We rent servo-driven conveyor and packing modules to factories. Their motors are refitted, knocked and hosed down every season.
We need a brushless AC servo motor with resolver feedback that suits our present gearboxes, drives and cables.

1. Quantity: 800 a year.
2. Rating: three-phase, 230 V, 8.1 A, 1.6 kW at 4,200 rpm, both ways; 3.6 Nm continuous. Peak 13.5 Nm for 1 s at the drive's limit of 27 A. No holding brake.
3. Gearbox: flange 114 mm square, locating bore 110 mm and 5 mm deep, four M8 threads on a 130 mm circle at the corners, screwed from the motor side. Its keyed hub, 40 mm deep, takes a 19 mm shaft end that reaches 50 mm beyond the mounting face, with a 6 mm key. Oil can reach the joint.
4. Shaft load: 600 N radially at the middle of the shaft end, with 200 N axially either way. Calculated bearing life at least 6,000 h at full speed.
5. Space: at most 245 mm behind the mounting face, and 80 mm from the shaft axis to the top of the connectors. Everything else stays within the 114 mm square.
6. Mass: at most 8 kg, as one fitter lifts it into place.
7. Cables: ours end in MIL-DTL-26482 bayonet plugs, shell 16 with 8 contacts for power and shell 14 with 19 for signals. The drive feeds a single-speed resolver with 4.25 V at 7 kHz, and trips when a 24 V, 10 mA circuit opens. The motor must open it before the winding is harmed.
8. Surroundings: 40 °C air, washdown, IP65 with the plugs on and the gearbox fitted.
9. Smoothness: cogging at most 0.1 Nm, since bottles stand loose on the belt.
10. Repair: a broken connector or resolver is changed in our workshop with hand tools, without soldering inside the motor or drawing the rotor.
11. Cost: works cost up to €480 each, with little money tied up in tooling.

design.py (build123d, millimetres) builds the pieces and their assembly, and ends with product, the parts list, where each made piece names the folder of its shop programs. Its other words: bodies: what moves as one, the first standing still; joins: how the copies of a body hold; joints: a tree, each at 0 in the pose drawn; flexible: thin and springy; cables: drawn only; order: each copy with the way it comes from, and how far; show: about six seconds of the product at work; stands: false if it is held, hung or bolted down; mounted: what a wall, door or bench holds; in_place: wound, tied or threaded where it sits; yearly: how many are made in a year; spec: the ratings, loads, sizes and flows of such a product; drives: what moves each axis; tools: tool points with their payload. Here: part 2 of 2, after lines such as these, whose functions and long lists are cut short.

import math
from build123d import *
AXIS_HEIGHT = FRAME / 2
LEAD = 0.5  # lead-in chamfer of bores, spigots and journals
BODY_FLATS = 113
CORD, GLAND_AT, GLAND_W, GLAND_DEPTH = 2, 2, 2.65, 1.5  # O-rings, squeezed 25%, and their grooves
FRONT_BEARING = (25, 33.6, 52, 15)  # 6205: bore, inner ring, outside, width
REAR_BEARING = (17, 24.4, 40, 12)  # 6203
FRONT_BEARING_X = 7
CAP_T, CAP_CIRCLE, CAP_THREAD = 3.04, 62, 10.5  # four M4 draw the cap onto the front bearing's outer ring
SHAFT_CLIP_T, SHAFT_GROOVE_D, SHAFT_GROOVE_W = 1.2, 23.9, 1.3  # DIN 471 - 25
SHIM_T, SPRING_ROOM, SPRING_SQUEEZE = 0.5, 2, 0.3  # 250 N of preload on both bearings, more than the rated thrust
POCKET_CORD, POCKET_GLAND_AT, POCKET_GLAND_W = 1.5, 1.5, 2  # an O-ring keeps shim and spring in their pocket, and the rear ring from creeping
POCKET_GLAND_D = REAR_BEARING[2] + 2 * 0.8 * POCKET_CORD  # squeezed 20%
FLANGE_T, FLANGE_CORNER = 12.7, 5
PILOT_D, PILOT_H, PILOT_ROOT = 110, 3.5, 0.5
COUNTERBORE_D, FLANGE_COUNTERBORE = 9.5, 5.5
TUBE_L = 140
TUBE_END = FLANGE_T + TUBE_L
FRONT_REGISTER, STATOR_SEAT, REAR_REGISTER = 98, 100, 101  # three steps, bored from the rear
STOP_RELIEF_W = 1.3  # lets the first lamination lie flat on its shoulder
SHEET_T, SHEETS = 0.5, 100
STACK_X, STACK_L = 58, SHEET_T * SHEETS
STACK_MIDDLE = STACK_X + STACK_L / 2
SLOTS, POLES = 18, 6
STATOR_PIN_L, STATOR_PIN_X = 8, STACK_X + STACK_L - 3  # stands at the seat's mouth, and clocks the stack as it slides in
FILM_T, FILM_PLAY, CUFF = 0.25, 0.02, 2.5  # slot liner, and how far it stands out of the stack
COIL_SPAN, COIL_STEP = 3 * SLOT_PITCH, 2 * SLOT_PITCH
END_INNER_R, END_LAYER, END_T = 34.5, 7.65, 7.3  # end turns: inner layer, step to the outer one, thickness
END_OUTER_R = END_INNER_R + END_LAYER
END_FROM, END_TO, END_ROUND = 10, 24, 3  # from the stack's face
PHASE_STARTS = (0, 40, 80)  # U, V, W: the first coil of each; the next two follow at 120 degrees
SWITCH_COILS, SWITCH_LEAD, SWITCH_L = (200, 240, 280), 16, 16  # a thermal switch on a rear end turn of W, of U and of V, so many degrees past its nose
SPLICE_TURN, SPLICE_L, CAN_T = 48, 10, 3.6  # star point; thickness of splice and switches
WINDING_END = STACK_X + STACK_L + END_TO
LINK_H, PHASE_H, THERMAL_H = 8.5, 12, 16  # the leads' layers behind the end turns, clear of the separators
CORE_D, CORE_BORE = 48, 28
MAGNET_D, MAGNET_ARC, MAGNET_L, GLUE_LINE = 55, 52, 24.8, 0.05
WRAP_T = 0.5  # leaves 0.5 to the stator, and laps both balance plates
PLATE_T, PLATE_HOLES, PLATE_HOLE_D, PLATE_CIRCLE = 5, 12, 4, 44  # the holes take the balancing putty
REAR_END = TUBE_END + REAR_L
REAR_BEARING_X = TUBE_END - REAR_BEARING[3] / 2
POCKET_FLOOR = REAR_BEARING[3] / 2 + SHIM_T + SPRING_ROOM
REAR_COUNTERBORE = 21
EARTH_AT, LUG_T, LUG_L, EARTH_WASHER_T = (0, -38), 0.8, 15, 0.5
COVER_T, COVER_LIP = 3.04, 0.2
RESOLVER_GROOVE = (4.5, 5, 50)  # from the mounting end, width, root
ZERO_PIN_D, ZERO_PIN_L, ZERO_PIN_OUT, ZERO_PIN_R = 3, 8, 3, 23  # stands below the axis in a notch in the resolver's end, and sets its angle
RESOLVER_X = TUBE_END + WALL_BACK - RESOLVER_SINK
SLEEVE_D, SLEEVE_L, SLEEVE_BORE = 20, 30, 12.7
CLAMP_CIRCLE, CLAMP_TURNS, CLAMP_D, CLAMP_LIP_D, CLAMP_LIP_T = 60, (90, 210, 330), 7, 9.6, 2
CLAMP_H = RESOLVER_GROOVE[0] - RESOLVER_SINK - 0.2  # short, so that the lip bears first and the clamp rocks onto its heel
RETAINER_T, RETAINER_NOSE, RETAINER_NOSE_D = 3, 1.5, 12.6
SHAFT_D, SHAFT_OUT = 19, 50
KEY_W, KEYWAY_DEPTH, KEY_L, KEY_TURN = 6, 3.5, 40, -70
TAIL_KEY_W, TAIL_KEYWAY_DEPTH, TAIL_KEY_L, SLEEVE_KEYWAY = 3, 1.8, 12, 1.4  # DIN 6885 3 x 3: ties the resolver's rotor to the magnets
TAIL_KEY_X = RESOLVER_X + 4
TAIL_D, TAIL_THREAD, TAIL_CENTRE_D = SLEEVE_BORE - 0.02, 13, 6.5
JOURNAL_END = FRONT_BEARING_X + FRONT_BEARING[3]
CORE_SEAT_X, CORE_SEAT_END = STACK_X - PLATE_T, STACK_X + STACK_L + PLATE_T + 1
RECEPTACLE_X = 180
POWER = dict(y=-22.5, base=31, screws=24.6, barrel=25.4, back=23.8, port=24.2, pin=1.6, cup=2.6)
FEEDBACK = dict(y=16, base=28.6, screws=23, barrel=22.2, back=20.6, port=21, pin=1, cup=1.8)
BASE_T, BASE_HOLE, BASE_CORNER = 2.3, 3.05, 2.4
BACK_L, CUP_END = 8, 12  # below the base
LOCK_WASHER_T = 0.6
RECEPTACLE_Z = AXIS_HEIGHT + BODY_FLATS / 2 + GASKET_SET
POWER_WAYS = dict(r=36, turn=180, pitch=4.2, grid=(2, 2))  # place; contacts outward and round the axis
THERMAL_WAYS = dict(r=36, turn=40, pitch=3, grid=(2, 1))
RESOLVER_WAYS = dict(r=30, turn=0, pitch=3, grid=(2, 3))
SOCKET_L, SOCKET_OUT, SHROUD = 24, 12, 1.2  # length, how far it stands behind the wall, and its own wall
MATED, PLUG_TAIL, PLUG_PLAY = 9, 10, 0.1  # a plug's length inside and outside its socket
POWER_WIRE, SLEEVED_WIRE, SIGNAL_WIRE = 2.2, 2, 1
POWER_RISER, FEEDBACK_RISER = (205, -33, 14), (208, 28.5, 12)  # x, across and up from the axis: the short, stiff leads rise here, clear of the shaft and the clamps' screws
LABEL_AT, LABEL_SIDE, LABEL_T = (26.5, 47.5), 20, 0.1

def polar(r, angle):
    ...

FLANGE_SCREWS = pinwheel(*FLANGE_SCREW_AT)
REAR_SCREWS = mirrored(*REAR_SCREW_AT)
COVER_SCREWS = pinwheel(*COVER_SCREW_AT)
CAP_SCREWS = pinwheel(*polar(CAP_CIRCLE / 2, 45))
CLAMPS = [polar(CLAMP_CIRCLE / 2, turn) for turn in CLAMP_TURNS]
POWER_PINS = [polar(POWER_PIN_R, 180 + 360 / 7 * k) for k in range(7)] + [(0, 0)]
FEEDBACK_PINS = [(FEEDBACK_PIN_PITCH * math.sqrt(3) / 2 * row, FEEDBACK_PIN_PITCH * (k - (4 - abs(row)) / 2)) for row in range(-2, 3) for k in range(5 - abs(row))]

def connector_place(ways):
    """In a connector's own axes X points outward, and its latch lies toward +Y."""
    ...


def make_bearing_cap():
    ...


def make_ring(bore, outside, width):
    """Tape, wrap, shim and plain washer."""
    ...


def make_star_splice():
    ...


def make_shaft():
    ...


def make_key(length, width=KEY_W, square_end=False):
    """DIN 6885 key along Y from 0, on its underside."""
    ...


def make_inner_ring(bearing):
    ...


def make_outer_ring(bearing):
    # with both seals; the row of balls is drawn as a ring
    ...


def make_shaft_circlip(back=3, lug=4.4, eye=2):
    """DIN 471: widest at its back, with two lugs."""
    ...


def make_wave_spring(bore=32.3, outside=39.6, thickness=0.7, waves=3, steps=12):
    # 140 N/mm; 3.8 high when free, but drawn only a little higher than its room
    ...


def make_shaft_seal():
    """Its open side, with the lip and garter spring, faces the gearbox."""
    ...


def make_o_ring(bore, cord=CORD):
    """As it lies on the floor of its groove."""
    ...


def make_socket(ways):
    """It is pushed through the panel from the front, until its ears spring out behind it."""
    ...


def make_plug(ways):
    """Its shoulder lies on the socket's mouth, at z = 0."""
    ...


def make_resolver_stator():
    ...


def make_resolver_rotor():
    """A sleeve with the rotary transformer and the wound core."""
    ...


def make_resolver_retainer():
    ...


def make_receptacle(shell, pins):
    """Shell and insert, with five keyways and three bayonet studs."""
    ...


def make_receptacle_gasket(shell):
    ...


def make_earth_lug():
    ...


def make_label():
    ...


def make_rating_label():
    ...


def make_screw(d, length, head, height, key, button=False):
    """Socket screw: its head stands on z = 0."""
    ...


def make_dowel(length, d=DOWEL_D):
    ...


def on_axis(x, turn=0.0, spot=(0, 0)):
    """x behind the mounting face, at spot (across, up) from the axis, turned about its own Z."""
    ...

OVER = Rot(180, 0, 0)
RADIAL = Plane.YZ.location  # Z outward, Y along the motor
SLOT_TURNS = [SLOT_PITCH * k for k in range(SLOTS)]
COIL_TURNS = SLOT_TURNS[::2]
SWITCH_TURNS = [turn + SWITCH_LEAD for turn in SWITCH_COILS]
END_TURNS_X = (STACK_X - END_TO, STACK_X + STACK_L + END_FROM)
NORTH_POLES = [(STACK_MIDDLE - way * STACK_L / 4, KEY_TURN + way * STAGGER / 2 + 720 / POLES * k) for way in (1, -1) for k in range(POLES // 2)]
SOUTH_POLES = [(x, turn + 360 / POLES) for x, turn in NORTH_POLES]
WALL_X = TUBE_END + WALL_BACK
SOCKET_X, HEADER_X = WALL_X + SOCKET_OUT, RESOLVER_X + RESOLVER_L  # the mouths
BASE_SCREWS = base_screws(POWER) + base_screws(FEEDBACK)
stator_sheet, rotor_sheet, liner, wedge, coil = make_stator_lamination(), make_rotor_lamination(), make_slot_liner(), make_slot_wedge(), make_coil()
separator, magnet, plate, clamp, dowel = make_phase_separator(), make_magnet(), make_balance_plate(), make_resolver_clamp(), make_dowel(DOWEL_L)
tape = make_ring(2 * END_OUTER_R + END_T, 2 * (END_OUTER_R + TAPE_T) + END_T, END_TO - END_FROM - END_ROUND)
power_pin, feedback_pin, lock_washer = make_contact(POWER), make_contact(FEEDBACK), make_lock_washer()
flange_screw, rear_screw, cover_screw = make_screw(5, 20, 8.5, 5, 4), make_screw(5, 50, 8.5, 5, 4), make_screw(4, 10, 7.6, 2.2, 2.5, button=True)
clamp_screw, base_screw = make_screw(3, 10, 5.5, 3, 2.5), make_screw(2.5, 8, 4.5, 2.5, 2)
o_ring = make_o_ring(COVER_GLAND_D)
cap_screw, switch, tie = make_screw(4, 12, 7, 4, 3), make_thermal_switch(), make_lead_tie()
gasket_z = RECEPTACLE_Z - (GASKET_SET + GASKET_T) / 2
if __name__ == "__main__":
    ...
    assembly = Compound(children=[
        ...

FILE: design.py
        on_axis(FLANGE_T + GLAND_AT + GLAND_W / 2) * o_ring,  # End O-ring-1
        on_axis(REAR_END - GLAND_DEPTH / 2) * o_ring,  # End O-ring-2
        on_axis(TUBE_END - GLAND_AT - GLAND_W / 2) * make_o_ring(REAR_REGISTER - 2 * GLAND_DEPTH),  # Middle O-ring-1
        on_axis(TUBE_END + POCKET_GLAND_AT + POCKET_GLAND_W / 2) * make_o_ring(POCKET_GLAND_D - 2 * POCKET_CORD, POCKET_CORD),  # Pocket O-ring-1
        *[on_axis(FLANGE_COUNTERBORE, 0, spot) * OVER * flange_screw for spot in FLANGE_SCREWS],  # Flange screw
        *[on_axis(REAR_END - REAR_COUNTERBORE, 0, spot) * rear_screw for spot in REAR_SCREWS],  # Housing screw
        *[on_axis(REAR_END + COVER_T, 0, spot) * cover_screw for spot in COVER_SCREWS],  # Cover screw
        *[on_axis(STACK_X + SHEET_T * k) * stator_sheet for k in range(SHEETS)],  # Stator lamination
        *[on_axis(STACK_X - CUFF, turn) * liner for turn in SLOT_TURNS],  # Slot liner
        *[on_axis(STACK_X - CUFF, turn) * wedge for turn in SLOT_TURNS],  # Slot wedge
        *[on_axis(STACK_MIDDLE, turn) * coil for turn in COIL_TURNS],  # Coil
        *[on_axis(x + (END_TO - END_FROM) / 2, turn) * separator for x in END_TURNS_X for turn in COIL_TURNS],  # Phase separator
        *[on_axis(x + END_ROUND / 2) * tape for x in END_TURNS_X],  # End-turn tape
        *[on_axis(WINDING_END, turn) * Pos(END_OUTER_R, 0) * switch for turn in SWITCH_TURNS],  # Thermal switch
        on_axis(WINDING_END, SPLICE_TURN) * Pos(END_INNER_R, 0) * make_star_splice(),  # Star splice-1
        *[on_axis(END_TURNS_X[1], turn + COIL_SPAN / 2) * tie for turn in COIL_TURNS],  # Lead tie
        on_axis(STATOR_PIN_X, -90) * Pos(BODY_FLATS / 2 - STATOR_PIN_L, 0) * RADIAL * make_dowel(STATOR_PIN_L),  # Stator pin-1
        on_axis(0, KEY_TURN) * make_shaft(),  # Shaft-1
        on_axis(-SHAFT_OUT, KEY_TURN) * Pos(SHAFT_D / 2 - KEYWAY_DEPTH, 0) * RADIAL * make_key(KEY_L, square_end=True),  # Output key-1
        on_axis(STACK_X, KEY_TURN) * Pos(CORE_BORE / 2 - KEYWAY_DEPTH, 0) * RADIAL * make_key(STACK_L),  # Core key-1
        on_axis(TAIL_KEY_X, KEY_TURN) * Pos(TAIL_D / 2 - TAIL_KEYWAY_DEPTH, 0) * RADIAL * make_key(TAIL_KEY_L, TAIL_KEY_W),  # Resolver key-1
        *[on_axis(STACK_X + SHEET_T * k, KEY_TURN) * rotor_sheet for k in range(SHEETS // 2)],  # Rotor lamination
        *[on_axis(STACK_MIDDLE + SHEET_T * (k + 1), KEY_TURN) * OVER * rotor_sheet for k in range(SHEETS // 2)],  # Rotor lamination
        *[on_axis(x - MAGNET_L / 2, turn - MAGNET_ARC / 2) * magnet for x, turn in NORTH_POLES],  # North magnet
        *[on_axis(x - MAGNET_L / 2, turn - MAGNET_ARC / 2) * magnet for x, turn in SOUTH_POLES],  # South magnet
        on_axis(CORE_SEAT_X + LEAD) * make_ring(MAGNET_D, MAGNET_D + 2 * WRAP_T, STACK_L + 2 * (PLATE_T - LEAD)),  # Rotor wrap-1
        *[on_axis(x) * plate for x in (CORE_SEAT_X, STACK_X + STACK_L)],  # Balance plate
        on_axis(FRONT_BEARING_X) * make_inner_ring(FRONT_BEARING),  # Front bearing inner ring-1
        on_axis(FRONT_BEARING_X) * make_outer_ring(FRONT_BEARING),  # Front bearing outer ring-1
        on_axis(REAR_BEARING_X) * make_inner_ring(REAR_BEARING),  # Rear bearing inner ring-1
        on_axis(REAR_BEARING_X) * make_outer_ring(REAR_BEARING),  # Rear bearing outer ring-1
        on_axis(JOURNAL_END) * make_bearing_cap(),  # Bearing cap-1
        *[on_axis(JOURNAL_END + CAP_T, 0, spot) * cap_screw for spot in CAP_SCREWS],  # Cap screw
        on_axis(FRONT_BEARING_X - SHAFT_CLIP_T, 90) * make_shaft_circlip(),  # Shaft circlip-1
        on_axis(REAR_BEARING_X + REAR_BEARING[3]) * make_ring(32, 39.8, SHIM_T),  # Shim-1
        on_axis(TUBE_END + POCKET_FLOOR - SPRING_ROOM - SPRING_SQUEEZE / 2) * make_wave_spring(),  # Wave spring-1
        on_axis(-PILOT_H) * make_shaft_seal(),  # Shaft seal-1
        on_axis(RESOLVER_X) * make_resolver_stator(),  # Resolver stator-1
        on_axis(RESOLVER_X + ZERO_PIN_OUT - ZERO_PIN_L, 0, (0, -ZERO_PIN_R)) * make_dowel(ZERO_PIN_L, ZERO_PIN_D),  # Resolver pin-1
        on_axis(RESOLVER_X, KEY_TURN) * make_resolver_rotor(),  # Resolver rotor-1
        on_axis(RESOLVER_X + SLEEVE_L) * make_resolver_retainer(),  # Resolver retainer-1
        on_axis(RESOLVER_X + SLEEVE_L + RETAINER_T) * make_screw(5, 16, 8.5, 5, 4),  # Retainer screw-1
        *[on_axis(RESOLVER_X + RESOLVER_GROOVE[0] - CLAMP_H, 0, spot) * clamp for spot in CLAMPS],  # Resolver clamp
        *[on_axis(RESOLVER_X + RESOLVER_GROOVE[0] + CLAMP_LIP_T, 0, spot) * clamp_screw for spot in CLAMPS],  # Clamp screw
        on_axis(SOCKET_X) * connector_place(POWER_WAYS) * make_socket(POWER_WAYS),  # Power socket-1
        on_axis(SOCKET_X) * connector_place(THERMAL_WAYS) * make_socket(THERMAL_WAYS),  # Thermal socket-1
        on_axis(SOCKET_X) * connector_place(POWER_WAYS) * make_plug(POWER_WAYS),  # Power plug-1
        on_axis(SOCKET_X) * connector_place(THERMAL_WAYS) * make_plug(THERMAL_WAYS),  # Thermal plug-1
        on_axis(HEADER_X) * connector_place(RESOLVER_WAYS) * make_plug(RESOLVER_WAYS),  # Resolver plug-1
        on_axis(WALL_X, 90, EARTH_AT) * make_earth_lug(),  # Earth lug-1
        on_axis(WALL_X + LUG_T, 0, EARTH_AT) * make_ring(4.3, 8, EARTH_WASHER_T),  # Earth washer-1
        on_axis(WALL_X + LUG_T + EARTH_WASHER_T, 0, EARTH_AT) * make_screw(4, 6, 7, 4, 3),  # Earth screw-1
        Pos(RECEPTACLE_X, POWER["y"], gasket_z) * make_receptacle_gasket(POWER),  # Power gasket-1
        Pos(RECEPTACLE_X, FEEDBACK["y"], gasket_z) * make_receptacle_gasket(FEEDBACK),  # Feedback gasket-1
        Pos(RECEPTACLE_X, POWER["y"], RECEPTACLE_Z) * make_receptacle(POWER, POWER_PINS),  # Power receptacle-1
        Pos(RECEPTACLE_X, FEEDBACK["y"], RECEPTACLE_Z) * make_receptacle(FEEDBACK, FEEDBACK_PINS),  # Feedback receptacle-1
        *[Pos(RECEPTACLE_X + x, POWER["y"] + y, RECEPTACLE_Z) * power_pin for x, y in POWER_PINS],  # Power contact
        *[Pos(RECEPTACLE_X + x, FEEDBACK["y"] + y, RECEPTACLE_Z) * feedback_pin for x, y in FEEDBACK_PINS],  # Feedback contact
        *[Pos(x, y, RECEPTACLE_Z + BASE_T) * lock_washer for x, y in BASE_SCREWS],  # Spring washer
        *[Pos(x, y, RECEPTACLE_Z + BASE_T + LOCK_WASHER_T) * base_screw for x, y in BASE_SCREWS],  # Receptacle screw
        Location((LABEL_AT[0], -BODY_FLATS / 2, LABEL_AT[1]), (90, 0, 0)) * make_label(),  # Hot-surface label-1
        Location((FLANGE_T + TUBE_L / 2, BODY_FLATS / 2, AXIS_HEIGHT), (-90, 0, 0)) * make_rating_label(),  # Rating label-1
    ])


# ---- Wiring
REARWARD, FORWARD, UP, DOWN = [1, 0, 0], [-1, 0, 0], [0, 0, 1], [0, 0, -1]
CUP_Z = RECEPTACLE_Z - CUP_END
SWING = 16  # degrees round the axis in which a lead turns off a coil or into a socket
POWER_LAY, FEEDBACK_LAY = (POWER_WIRE + 0.05) / 2, SIGNAL_WIRE + 0.05  # from a bundle's middle to its rows
SLEEVE = "#e8e0c8 plastic"


def point(x, spot):
    across, up, *_ = spot
    return [x, across, AXIS_HEIGHT + up]


def round_way(angle, way=1):
    return [0, *polar(way, angle + 90)]


def cable(d, finish, *stations):
    return {"d": d, "finish": finish, "through": [["frame", at, way] for at, way in stations]}


def cup(shell, pin):
    return [RECEPTACLE_X + pin[0], shell["y"] + pin[1], CUP_Z], UP


def under_cup(shell, pin, rearward, down):
    """Where a lead has turned forward, on its way to that cup."""
    return [RECEPTACLE_X + pin[0] + rearward, shell["y"] + pin[1], CUP_Z - down], FORWARD


def contact(ways, x, out, aside):
    """A connector's contact, so many pitches outward and round the axis from its middle."""
    return point(x, (connector_place(ways) * Pos(out * ways["pitch"], aside * ways["pitch"])).position), REARWARD


def on_coil(r, angle, way=REARWARD):
    return point(WINDING_END, polar(r, angle)), way


def run(height, r, *angles):
    """Round the axis, so high behind the end turns."""
    return [(point(WINDING_END + height, polar(r, angle)), round_way(angle)) for angle in angles]


def end_of(r, turn, along, across, way=1):
    """A place on the end of the switch or splice that lies at r and turn."""
    return point(WINDING_END + CAN_T / 2, (Rot(0, 0, turn) * Pos(r + across, along)).position), round_way(turn, way)


def switch_end(turn, side, way=1):
    return end_of(END_OUTER_R, turn, side * SWITCH_L / 2, 2.3, way)


def to_socket(ways, height, r, first, out, aside):
    """Round the winding under the ties; past the last one, a tail too short to reach the shaft rises to height and turns into the socket."""
    last = first + (ways["turn"] + math.degrees(aside * ways["pitch"] / r) - SWING - first) % 360
    steps = math.ceil((last - first) / 45)
    angles = [first + (last - first) * k / steps for k in range(steps + 1)]
    return *run(PHASE_H, r, *angles[:-1]), *run(height, r, last), contact(ways, SOCKET_X - SOCKET_L, out, aside)


def rising(riser, rearward, across):
    x, y, up = riser
    return point(x + rearward, (y + across, up)), UP


# On the stator; links and star leads are the coils' own wires, each in a glass sleeve
PHASE_WAYS, PHASE_COLOURS = ((-0.5, -0.5), (0.5, -0.5), (0.5, 0.5)), ("red plastic", "black plastic", "blue plastic")
phase_leads = [cable(POWER_WIRE, colour, on_coil(END_OUTER_R, start), *to_socket(POWER_WAYS, PHASE_H, r, start + 1.5 * SWING, *way))
               for start, way, r, colour in zip(PHASE_STARTS, PHASE_WAYS, (36, 39, 42), PHASE_COLOURS)]
coil_links = [cable(SLEEVED_WIRE, SLEEVE, on_coil(END_INNER_R, turn + COIL_SPAN), *run(LINK_H, END_INNER_R, turn + COIL_SPAN + SWING),
                    *run(LINK_H, END_OUTER_R - 1, turn + 2 * COIL_SPAN - SWING), on_coil(END_OUTER_R, turn + 2 * COIL_SPAN, FORWARD))
              for start in PHASE_STARTS for turn in (start, start + 2 * COIL_SPAN)]
STAR_RUN = (300, 340, 14)  # each star lead joins the layer at one of these angles
star_leads = [cable(SLEEVED_WIRE, SLEEVE, on_coil(END_INNER_R + across, STAR_RUN[k] - SWING), *run(LINK_H, END_INNER_R + across, *STAR_RUN[k:]),
                    end_of(END_INNER_R, SPLICE_TURN, -SPLICE_L / 2, across))
              for k, across in enumerate((2.1, 0, -2.1))]
switch_links = [cable(SIGNAL_WIRE, "white plastic", switch_end(a, 1), *run(CAN_T, END_OUTER_R + 4.5, (a + b) / 2), switch_end(b, -1))
                for a, b in zip(SWITCH_TURNS, SWITCH_TURNS[1:])]
thermal_leads = [cable(SIGNAL_WIRE, "white plastic", switch_end(turn, side, side), (point(WINDING_END + LINK_H, polar(END_OUTER_R + 3, turn + side * 19)), REARWARD),
                       *to_socket(THERMAL_WAYS, THERMAL_H, THERMAL_WAYS["r"] + side * THERMAL_WAYS["pitch"] / 2, turn + side * 19 + 1.5 * SWING, side / 2, 0))
                 for turn, side in ((SWITCH_TURNS[0], -1), (SWITCH_TURNS[-1], 1))]

# On the receptacles: soldered and sleeved on the bench, and crimped to their plugs and the lug
power_tails = [cable(POWER_WIRE, colour, contact(POWER_WAYS, SOCKET_X + PLUG_TAIL, *way), rising(POWER_RISER, rearward * POWER_LAY, across * POWER_LAY),
                     under_cup(POWER, POWER_PINS[pin], 10, down), cup(POWER, POWER_PINS[pin]))
               for way, (rearward, across), pin, down, colour in zip(PHASE_WAYS, ((-1, 1), (-1, -1), (1, -1)), (5, 2, 3), (15, 16, 14), PHASE_COLOURS)]
earth_lead = cable(POWER_WIRE, "green plastic", (point(WALL_X + 2.1, (-LUG_L, EARTH_AT[1])), [0, -1, 0]), (point(WALL_X + 18, polar(39, 222)), [1, -0.3, 0.5]),
                   rising(POWER_RISER, POWER_LAY, POWER_LAY), under_cup(POWER, POWER_PINS[4], 10, 12), cup(POWER, POWER_PINS[4]))
thermal_tails = [cable(SIGNAL_WIRE, "white plastic", contact(THERMAL_WAYS, SOCKET_X + PLUG_TAIL, out, 0), (point(198, (24 + 3 * out, 30)), [0, -1, 1]),
                       under_cup(FEEDBACK, FEEDBACK_PINS[pin], 5, 7), cup(FEEDBACK, FEEDBACK_PINS[pin]))
                 for out, pin in ((-0.5, 17), (0.5, 18))]
resolver_tails = [cable(SIGNAL_WIRE, colour, contact(RESOLVER_WAYS, HEADER_X + PLUG_TAIL, out, aside), rising(FEEDBACK_RISER, -aside * FEEDBACK_LAY, out * FEEDBACK_LAY),
                        under_cup(FEEDBACK, FEEDBACK_PINS[pin], 9, 13 + 2 * aside), cup(FEEDBACK, FEEDBACK_PINS[pin]))
                  for (aside, out), pin, colour in zip([(aside, out) for aside in (1, 0, -1) for out in (-0.5, 0.5)], (3, 4, 8, 9, 12, 13),
                                                       ("pink plastic", "grey plastic", "red plastic", "black plastic", "yellow plastic", "blue plastic"))]


def copies(name, count):
    return [f"{name}-{k + 1}" for k in range(count)]


def put(names, way, travel):
    return {"put": [names] if isinstance(names, str) else names, "from": way, "travel": travel}


def outward(angle):
    return [0, *polar(1, angle)]


def stacked(sheets):
    return [{"put": sheets[:1]}, *[put(sheet, REARWARD, 5) for sheet in sheets[1:]]]


def with_washer(screw, washer, way):
    """A screw and its captive washer, which come as one."""
    return {"group": f"{screw} with washer", "steps": [{"put": [screw]}, put(washer, way, 10)]}


STATOR_SHEETS, ROTOR_SHEETS = copies("Stator lamination", SHEETS), copies("Rotor lamination", SHEETS)
FRONT_PACK, REAR_PACK = ROTOR_SHEETS[:SHEETS // 2], ROTOR_SHEETS[SHEETS // 2:]
MAGNETS, SWITCHES = copies("North magnet", POLES) + copies("South magnet", POLES), copies("Thermal switch", len(SWITCH_COILS))
COILS, LINERS, WEDGES, SEPARATORS = copies("Coil", SLOTS // 2), copies("Slot liner", SLOTS), copies("Slot wedge", SLOTS), copies("Phase separator", SLOTS)
TIES = copies("Lead tie", len(COILS))
POWER_UNIT = ["Power receptacle-1", *copies("Power contact", len(POWER_PINS))]
FEEDBACK_UNIT = ["Feedback receptacle-1", *copies("Feedback contact", len(FEEDBACK_PINS))]
POWER_NAME = "bayonet receptacle PT02E-16-8P, 600 V 13 A"
FEEDBACK_NAME = "bayonet receptacle PT02E-14-19P, 600 V 7.5 A"
RESOLVER_NAME = "frameless single-speed resolver size 21 with keyway, pin notch and 6-way socket, zero preset within 0.5 deg, 4.25 V 7 kHz 55 mA"
MAGNET_NAME = "neodymium arc magnet N38SH, R27.5 x R24 x 24.8, 52 deg, magnetised through its thickness"
BLACK = "#232326 paint"

product = {
    "name": "AC servo motor, 114 mm frame, 1.6 kW",
    "yearly": 800,
    "pieces": {
        # all joint faces are masked, so that the screws earth each piece of the housing
        "Front flange": {"folder": "front_flange", "material": "aluminium 6061-T6", "finish": "aluminium"},
        "Bearing cap": {"folder": "bearing_cap", "material": "structural steel S355", "finish": "zinc steel"},
        "Body tube": {"folder": "body_tube", "material": "aluminium 6063-T6", "finish": BLACK},
        "Rear housing": {"folder": "rear_housing", "material": "aluminium 6063-T6", "finish": BLACK},
        "Rear cover": {"folder": "rear_cover", "material": "aluminium 5052-H32", "finish": BLACK},
        "Shaft": {"folder": "shaft", "material": "steel C45", "finish": "steel"},
        "Stator lamination": {"folder": "stator_lamination", "material": "electrical steel M400-50A", "finish": "steel"},
        "Rotor lamination": {"folder": "rotor_lamination", "material": "electrical steel M400-50A", "finish": "steel"},
        "Slot liner": {"folder": "slot_liner", "material": "PET", "finish": "white plastic"},
        "Slot wedge": {"folder": "slot_wedge", "material": "PET", "finish": "white plastic"},
        "Phase separator": {"folder": "phase_separator", "material": "PET", "finish": "white plastic"},
        "Balance plate": {"folder": "balance_plate", "material": "aluminium 6061-T6", "finish": "aluminium"},
        "Resolver clamp": {"folder": "resolver_clamp", "material": "free-cutting steel 11SMnPb30", "finish": "zinc steel"},
        "Resolver retainer": {"folder": "resolver_retainer", "material": "free-cutting steel 11SMnPb30", "finish": "zinc steel"},
        # 96 turns a phase, 0.36 ohm; hot, 0.89 mWb a pole gives 4.3 Nm at 8.1 A, 13.5 Nm at 27 A, and 133 V between lines at 4200 rpm
        "Coil": {"bought": "enamelled copper wire 2 x 0.85, class H, winding of 32 turns, 8.1 A", "material": "copper", "finish": "copper", "grams": 80},
        "End-turn tape": {"bought": "glass lacing tape 11 x 0.2, class H", "material": "glass fabric", "finish": "#e8e0c8 plastic", "grams": 2},
        "Lead tie": {"bought": "glass lacing tape 1.5 x 0.4, class H", "material": "glass fabric", "finish": "#e8e0c8 plastic", "grams": 0.1},
        "Rotor wrap": {"bought": "resin-bound glass banding tape, class H", "material": "glass fabric", "finish": "#d8c090 plastic", "grams": 9},
        "North magnet": {"bought": f"{MAGNET_NAME}, north outside", "material": "neodymium", "finish": "nickel", "grams": 15},
        "South magnet": {"bought": f"{MAGNET_NAME}, south outside", "material": "neodymium", "finish": "nickel", "grams": 15},
        "Thermal switch": {"bought": "bimetal thermal switch 145 C in an insulating cap, normally closed, 250 V 2.5 A", "finish": "steel", "grams": 2},
        "Star splice": {"bought": "insulated crimp splice 4 mm2, 600 V 30 A", "finish": "#e8e0c8 plastic", "grams": 1},
        "Front bearing inner ring": {"bought": "BEARING 6205"},
        "Front bearing outer ring": {"bought": "BEARING 6205"},
        "Rear bearing inner ring": {"bought": "BEARING 6203"},
        "Rear bearing outer ring": {"bought": "BEARING 6203"},
        "Shaft circlip": {"bought": "DIN 471 circlip 25 x 1.2", "material": "spring steel", "finish": "blackened steel", "flexible": True},
        "Shim": {"bought": "bearing shim 32 x 39.8 x 0.5", "material": "spring steel", "finish": "steel"},
        "Wave spring": {"bought": "bearing preload wave spring 32.3 x 39.6 x 0.7, free height 3.8, 250 N at 2 mm", "material": "spring steel", "finish": "blackened steel", "flexible": True},
        "Shaft seal": {"bought": "DIN 3760 radial shaft seal A 25 x 42 x 7 FKM", "material": "rubber FKM", "finish": "#2a2020 rubber", "grams": 9},
        "End O-ring": {"bought": "ORING 94x2", "material": "rubber NBR"},
        "Middle O-ring": {"bought": "ORING 97x2", "material": "rubber NBR"},
        "Pocket O-ring": {"bought": "ORING 39.5x1.5", "material": "rubber FKM"},
        "Output key": {"bought": "DIN 6885 parallel key AB 6 x 6 x 40", "material": "steel C45", "finish": "steel"},
        "Core key": {"bought": "DIN 6885 parallel key A 6 x 6 x 50", "material": "steel C45", "finish": "steel"},
        "Resolver key": {"bought": "DIN 6885 parallel key A 3 x 3 x 12", "material": "steel C45", "finish": "steel"},
        "Resolver stator": {"bought": RESOLVER_NAME, "finish": "aluminium", "grams": 125},
        "Resolver rotor": {"bought": RESOLVER_NAME, "finish": "steel", "grams": 80},
        "Power receptacle": {"bought": POWER_NAME, "finish": "#101012 paint", "grams": 14},
        "Power contact": {"bought": POWER_NAME, "material": "brass C360", "finish": "gold", "grams": 0.8},
        "Feedback receptacle": {"bought": FEEDBACK_NAME, "finish": "#101012 paint", "grams": 11},
        "Feedback contact": {"bought": FEEDBACK_NAME, "material": "brass C360", "finish": "gold", "grams": 0.4},
        "Power gasket": {"bought": "receptacle flange gasket, shell 16", "material": "rubber CR", "finish": "black rubber"},
        "Feedback gasket": {"bought": "receptacle flange gasket, shell 14", "material": "rubber CR", "finish": "black rubber"},
        "Power socket": {"bought": "keyed panel socket, 4-way, 4.2 pitch, crimp contacts, 600 V 13 A, 125 C", "material": "PA6-GF30 V0", "finish": "white plastic", "grams": 4},
        "Power plug": {"bought": "keyed latching plug, 4-way, 4.2 pitch, crimp contacts, 600 V 13 A, 125 C", "material": "PA6-GF30 V0", "finish": "white plastic", "grams": 2.5},
        "Thermal socket": {"bought": "keyed panel socket, 2-way, 3 pitch, crimp contacts, 250 V 5 A, 125 C", "material": "PA6-GF30 V0", "finish": "black plastic", "grams": 2},
        "Thermal plug": {"bought": "keyed latching plug, 2-way, 3 pitch, crimp contacts, 250 V 5 A, 125 C", "material": "PA6-GF30 V0", "finish": "black plastic", "grams": 1},
        "Resolver plug": {"bought": "keyed latching plug, 6-way, 3 pitch, gilt crimp contacts, 250 V 5 A, 125 C", "material": "PA6-GF30 V0", "finish": "black plastic", "grams": 2},
        "Earth lug": {"bought": "ring terminal M4, 1.5 mm2", "material": "copper", "finish": "tin"},
        "Earth washer": {"bought": "DIN 6907 captive serrated washer M4", "material": "spring steel", "finish": "zinc steel"},
        "Spring washer": {"bought": "DIN 6905 captive spring washer M2.5", "material": "stainless spring steel 301", "finish": "stainless steel"},

        "Hot-surface label": {"bought": "self-adhesive warning triangle 20 mm", "material": "PET", "finish": "#e0b020 plastic"},
        "Rating label": {"bought": "self-adhesive polyester label 70 x 32", "material": "PET", "finish": "#c8c8cc plastic"},
        "Dowel": {"bought": "ISO2338 4x10"},
        "Stator pin": {"bought": "ISO2338 4x8", "finish": "stainless steel"},
        "Resolver pin": {"bought": "ISO2338 3x8"},
        "Flange screw": {"bought": "ISO4762 M5x20 with locking patch", "finish": "blackened steel"},
        "Housing screw": {"bought": "ISO4762 M5x50 with locking patch", "finish": "blackened steel"},
        "Cover screw": {"bought": "ISO7380 M4x10 with locking patch", "finish": "blackened steel"},
        "Cap screw": {"bought": "ISO4762 M4x12 with locking patch"},
        "Retainer screw": {"bought": "ISO4762 M5x16 with locking patch"},
        "Clamp screw": {"bought": "ISO4762 M3x10 with locking patch"},
        "Earth screw": {"bought": "ISO4762 M4x6"},
        "Receptacle screw": {"bought": "ISO4762 M2.5x8 with locking patch", "finish": "stainless steel"},
    },
    "bodies": {
        "frame": ["Body tube-1"],
        "rotor": ["Shaft-1", "Output key-1", "Core key-1", "Resolver key-1", *ROTOR_SHEETS, *MAGNETS, "Rotor wrap-1", *copies("Balance plate", 2), "Front bearing inner ring-1",
                  "Rear bearing inner ring-1", "Shaft circlip-1", "Resolver rotor-1", "Resolver retainer-1", "Retainer screw-1"],
    },
    "joins": [
        # laser seams in the grooves of the stator's stack, and along the ribs of each rotor pack
        *[[a, b, "weld"] for stack in (STATOR_SHEETS, FRONT_PACK, REAR_PACK) for a, b in zip(stack, stack[1:])],
        # the pin is set flush, over a sealing compound
        ["Stator pin-1", "Body tube-1", "press"],
        *[[sheet, "Body tube-1", "press"] for sheet in STATOR_SHEETS[math.floor(STOP_RELIEF_W / SHEET_T):]],
        *[[name, STATOR_SHEETS[0], "glue"] for name in LINERS],
        *[[name, COILS[(k - 3 * (k % 2)) // 2], "glue"] for k, name in enumerate(WEDGES)],
        *[[name, LINERS[2 * k], "glue"] for k, name in enumerate(COILS)],
        *[[name, COILS[k % len(COILS) - 1], "glue"] for k, name in enumerate(SEPARATORS)],
        *[[name, COILS[0], "glue"] for name in copies("End-turn tape", 2)],
        *[[name, COILS[COIL_TURNS.index(turn)], "glue"] for name, turn in zip(SWITCHES, SWITCH_COILS)],
        ["Star splice-1", "Coil-1", "glue"],
        *[[name, coil, "tie"] for name, coil in zip(TIES, COILS)],
        *[[name, "Shaft-1", "press"] for name in [*ROTOR_SHEETS, *copies("Balance plate", 2), "Output key-1", "Core key-1", "Resolver key-1",
                                                  "Front bearing inner ring-1", "Rear bearing inner ring-1"]],
        *[[name, (FRONT_PACK if x < STACK_MIDDLE else REAR_PACK)[SHEETS // 4], "glue"] for name, (x, _) in zip(MAGNETS, NORTH_POLES + SOUTH_POLES)],
        *[["Rotor wrap-1", name, "glue"] for name in [*MAGNETS, *copies("Balance plate", 2)]],
        ["Shaft seal-1", "Front flange-1", "press"], ["Dowel-1", "Body tube-1", "press"], ["Dowel-2", "Body tube-1", "press"],
        ["Resolver pin-1", "Rear housing-1", "press"],
        ["Shaft circlip-1", "Shaft-1", "snap"], ["Power socket-1", "Rear housing-1", "snap"], ["Thermal socket-1", "Rear housing-1", "snap"],
        ["Power plug-1", "Power socket-1", "snap"], ["Thermal plug-1", "Thermal socket-1", "snap"], ["Resolver plug-1", "Resolver stator-1", "snap"],
        ["Hot-surface label-1", "Body tube-1", "glue"], ["Rating label-1", "Body tube-1", "glue"],
    ],
    "joints": [{"name": "shaft", "type": "hinge", "on": "frame", "moves": "rotor", "at": [0, 0, AXIS_HEIGHT], "axis": [1, 0, 0]}],
    "drives": [{"joint": "shaft", "by": ["Coil-1", "North magnet-1"], "rated": 3.6, "peak": 13.5, "speed": 4200 * 6, "brake": False}],
    "tools": [{"on": "Shaft-1", "at": [-SHAFT_OUT / 2, 0, AXIS_HEIGHT], "payload_kg": 60}],
    # Power: 230 V three-phase from the drive, 8.1 A (27 A for 1 s), on power contacts 6, 3 and 4 (13 A steady), by 1.5 mm2 ETFE leads and the power plug to three coils a phase, in star.
    # Earth: power contact 5, by 1.5 mm2 to a lug under a screw of its own in the bearing wall.
    # Resolver: 4.25 V 7 kHz 55 mA from the drive on feedback contacts 4 and 5; sine on 9 and 10, cosine on 13 and 14; by 26 AWG pairs and the resolver plug.
    # Thermal switches, one a phase, in series: the drive's 24 V fault input, 10 mA, on feedback contacts 18 and 19, by the thermal plug.
    # Fuses, current limit, stop button and torque-off are in the drive's cabinet.
    "cables": [*power_tails, earth_lead, *phase_leads, *coil_links, *star_leads, *thermal_tails, *thermal_leads, *switch_links, *resolver_tails],
    "order": [
        {"group": "stator", "steps": [
            *stacked(STATOR_SHEETS),
            put(LINERS, REARWARD, 60),
            # the coils are wound on a former and drawn into the slots with their wedges, and their ends are shaped afterwards
            put(WEDGES, REARWARD, 60),
            {"put": COILS, "in_place": "wound"},
            put(SEPARATORS[:len(COILS)], FORWARD, 25),
            put(SEPARATORS[len(COILS):], REARWARD, 25),
            {"put": copies("End-turn tape", 2), "in_place": "wound"},
            put([*SWITCHES, "Star splice-1"], REARWARD, 10),
            # all leads are tied down before the stator is impregnated
            {"put": TIES, "in_place": "tied"}]},
        {"group": "front pack", "steps": stacked(FRONT_PACK)},
        {"group": "rear pack", "steps": stacked(REAR_PACK)},
        {"group": "rotor", "steps": [
            {"put": ["Shaft-1"]},
            put("Balance plate-1", REARWARD, 145),
            put("Core key-1", outward(KEY_TURN), 20),
            put("@front pack", REARWARD, 140),
            put("@rear pack", REARWARD, 115),
            put("Balance plate-2", REARWARD, 90),
            *[put(name, outward(turn), 15) for name, (_, turn) in zip(MAGNETS, NORTH_POLES + SOUTH_POLES)],
            {"put": ["Rotor wrap-1"], "in_place": "wound"},
            put(["Rear bearing inner ring-1", "Rear bearing outer ring-1"], REARWARD, 50),
            put("Resolver key-1", outward(KEY_TURN), 10)]},
        {"group": "front end", "steps": [
            {"put": ["Front flange-1"]},
            put(["Front bearing inner ring-1", "Front bearing outer ring-1"], REARWARD, 25),
            put("Bearing cap-1", REARWARD, 10),
            put(copies("Cap screw", 4), REARWARD, 15),
            put("End O-ring-1", REARWARD, 20),
            put("@rotor", REARWARD, 85),
            put("Shaft circlip-1", FORWARD, 60)]},
        {"group": "rear end", "steps": [
            {"put": ["Rear housing-1"]},
            put("Resolver pin-1", REARWARD, 60),
            put("Middle O-ring-1", FORWARD, 10),
            put("Wave spring-1", FORWARD, 20),
            put("Shim-1", FORWARD, 20),
            put("Pocket O-ring-1", FORWARD, 15),
            # the sockets stand on the stator's short tails; as the rear end is offered up to the tube,
            # a spare plug on a rod, passed through each cut-out from behind, draws them in until they snap
            put(["Power socket-1", "Thermal socket-1"], FORWARD, 35)]},
        {"put": ["Body tube-1"]},
        put("Stator pin-1", DOWN, 12),
        # the hot tube is 0.15 wider than the stack, which slides along the pin down to the shoulder
        put("@stator", REARWARD, 125),
        put("Dowel-1", FORWARD, 10),
        put("Dowel-2", REARWARD, 10),
        put("@rear end", REARWARD, 15),
        put(copies("Housing screw", 4), REARWARD, 75),
        # against the magnets' pull the rotor is guided at both ends: by a 16 mm mandrel, screwed into the centre of its tail,
        # that runs in a bush in the resolver's pilot, notched for the pin there, and by two long studs through the flange's screw holes
        put("@front end", FORWARD, 190),
        put(copies("Flange screw", 4), FORWARD, 30),
        put("Resolver rotor-1", REARWARD, 55),
        put("Resolver retainer-1", REARWARD, 25),
        put("Retainer screw-1", REARWARD, 35),
        put("Resolver stator-1", REARWARD, 55),
        *[{"put": [name], "path": [[0, *polar(2, turn)], [50, 0, 0]]} for turn, name in zip(CLAMP_TURNS, copies("Resolver clamp", 3))],
        put(copies("Clamp screw", 3), REARWARD, 55),
        put(["Power gasket-1", "Feedback gasket-1"], UP, 10),
        # the receptacles come wired; their plugs and the lug go down through the ports first
        put(POWER_UNIT, UP, 20),
        put(FEEDBACK_UNIT, UP, 20),
        *[with_washer(screw, washer, DOWN) for screw, washer in zip(copies("Receptacle screw", 8), copies("Spring washer", 8))],
        *[put(f"@{screw} with washer", UP, 25) for screw in copies("Receptacle screw", 8)],
        put("Earth lug-1", REARWARD, 50),
        with_washer("Earth screw-1", "Earth washer-1", FORWARD),
        put("@Earth screw-1 with washer", REARWARD, 55),
        put(["Power plug-1", "Thermal plug-1", "Resolver plug-1"], REARWARD, 50),
        # no phasing: direct current from W to V would lock the rotor with the keyways toward the resolver's socket,
        # and the pin and the resolver's key put its preset zero at the same place, within 2 degrees
        put("End O-ring-2", REARWARD, 10),
        put("Rear cover-1", REARWARD, 10),
        put(copies("Cover screw", 4), REARWARD, 15),
        put("Shaft seal-1", FORWARD, 60),
        put("Output key-1", outward(KEY_TURN), 10),
        put("Hot-surface label-1", [0, -1, 0], 10),
        put("Rating label-1", [0, 1, 0], 10),
    ],
    "show": [{"move": {"shaft": 90}, "seconds": 1}, {"move": {"shaft": -90}, "seconds": 1},
             {"move": {"shaft": 1080}, "seconds": 2.5, "steady": True}, {"move": {"shaft": 0}, "seconds": 1.5}],
    "stands": False,
    "mounted": ["Front flange-1"],
    "spec": {
        "size": [268.4, 114, 127.5],
        "grams": 6800,
        "volts": 230, "watts": 1600, "ip": 65,
        "mates": [["Front flange-1", "PCD 130"]],
        "loads": [{"on": "Shaft-1", "newtons": 600, "way": DOWN, "at": [-SHAFT_OUT / 2, 0, AXIS_HEIGHT]},
                  {"on": "Shaft-1", "newtons": 200, "way": REARWARD, "at": [-SHAFT_OUT, 0, AXIS_HEIGHT]},
                  {"joint": "shaft", "newton_metres": 13.5}],
    },
}
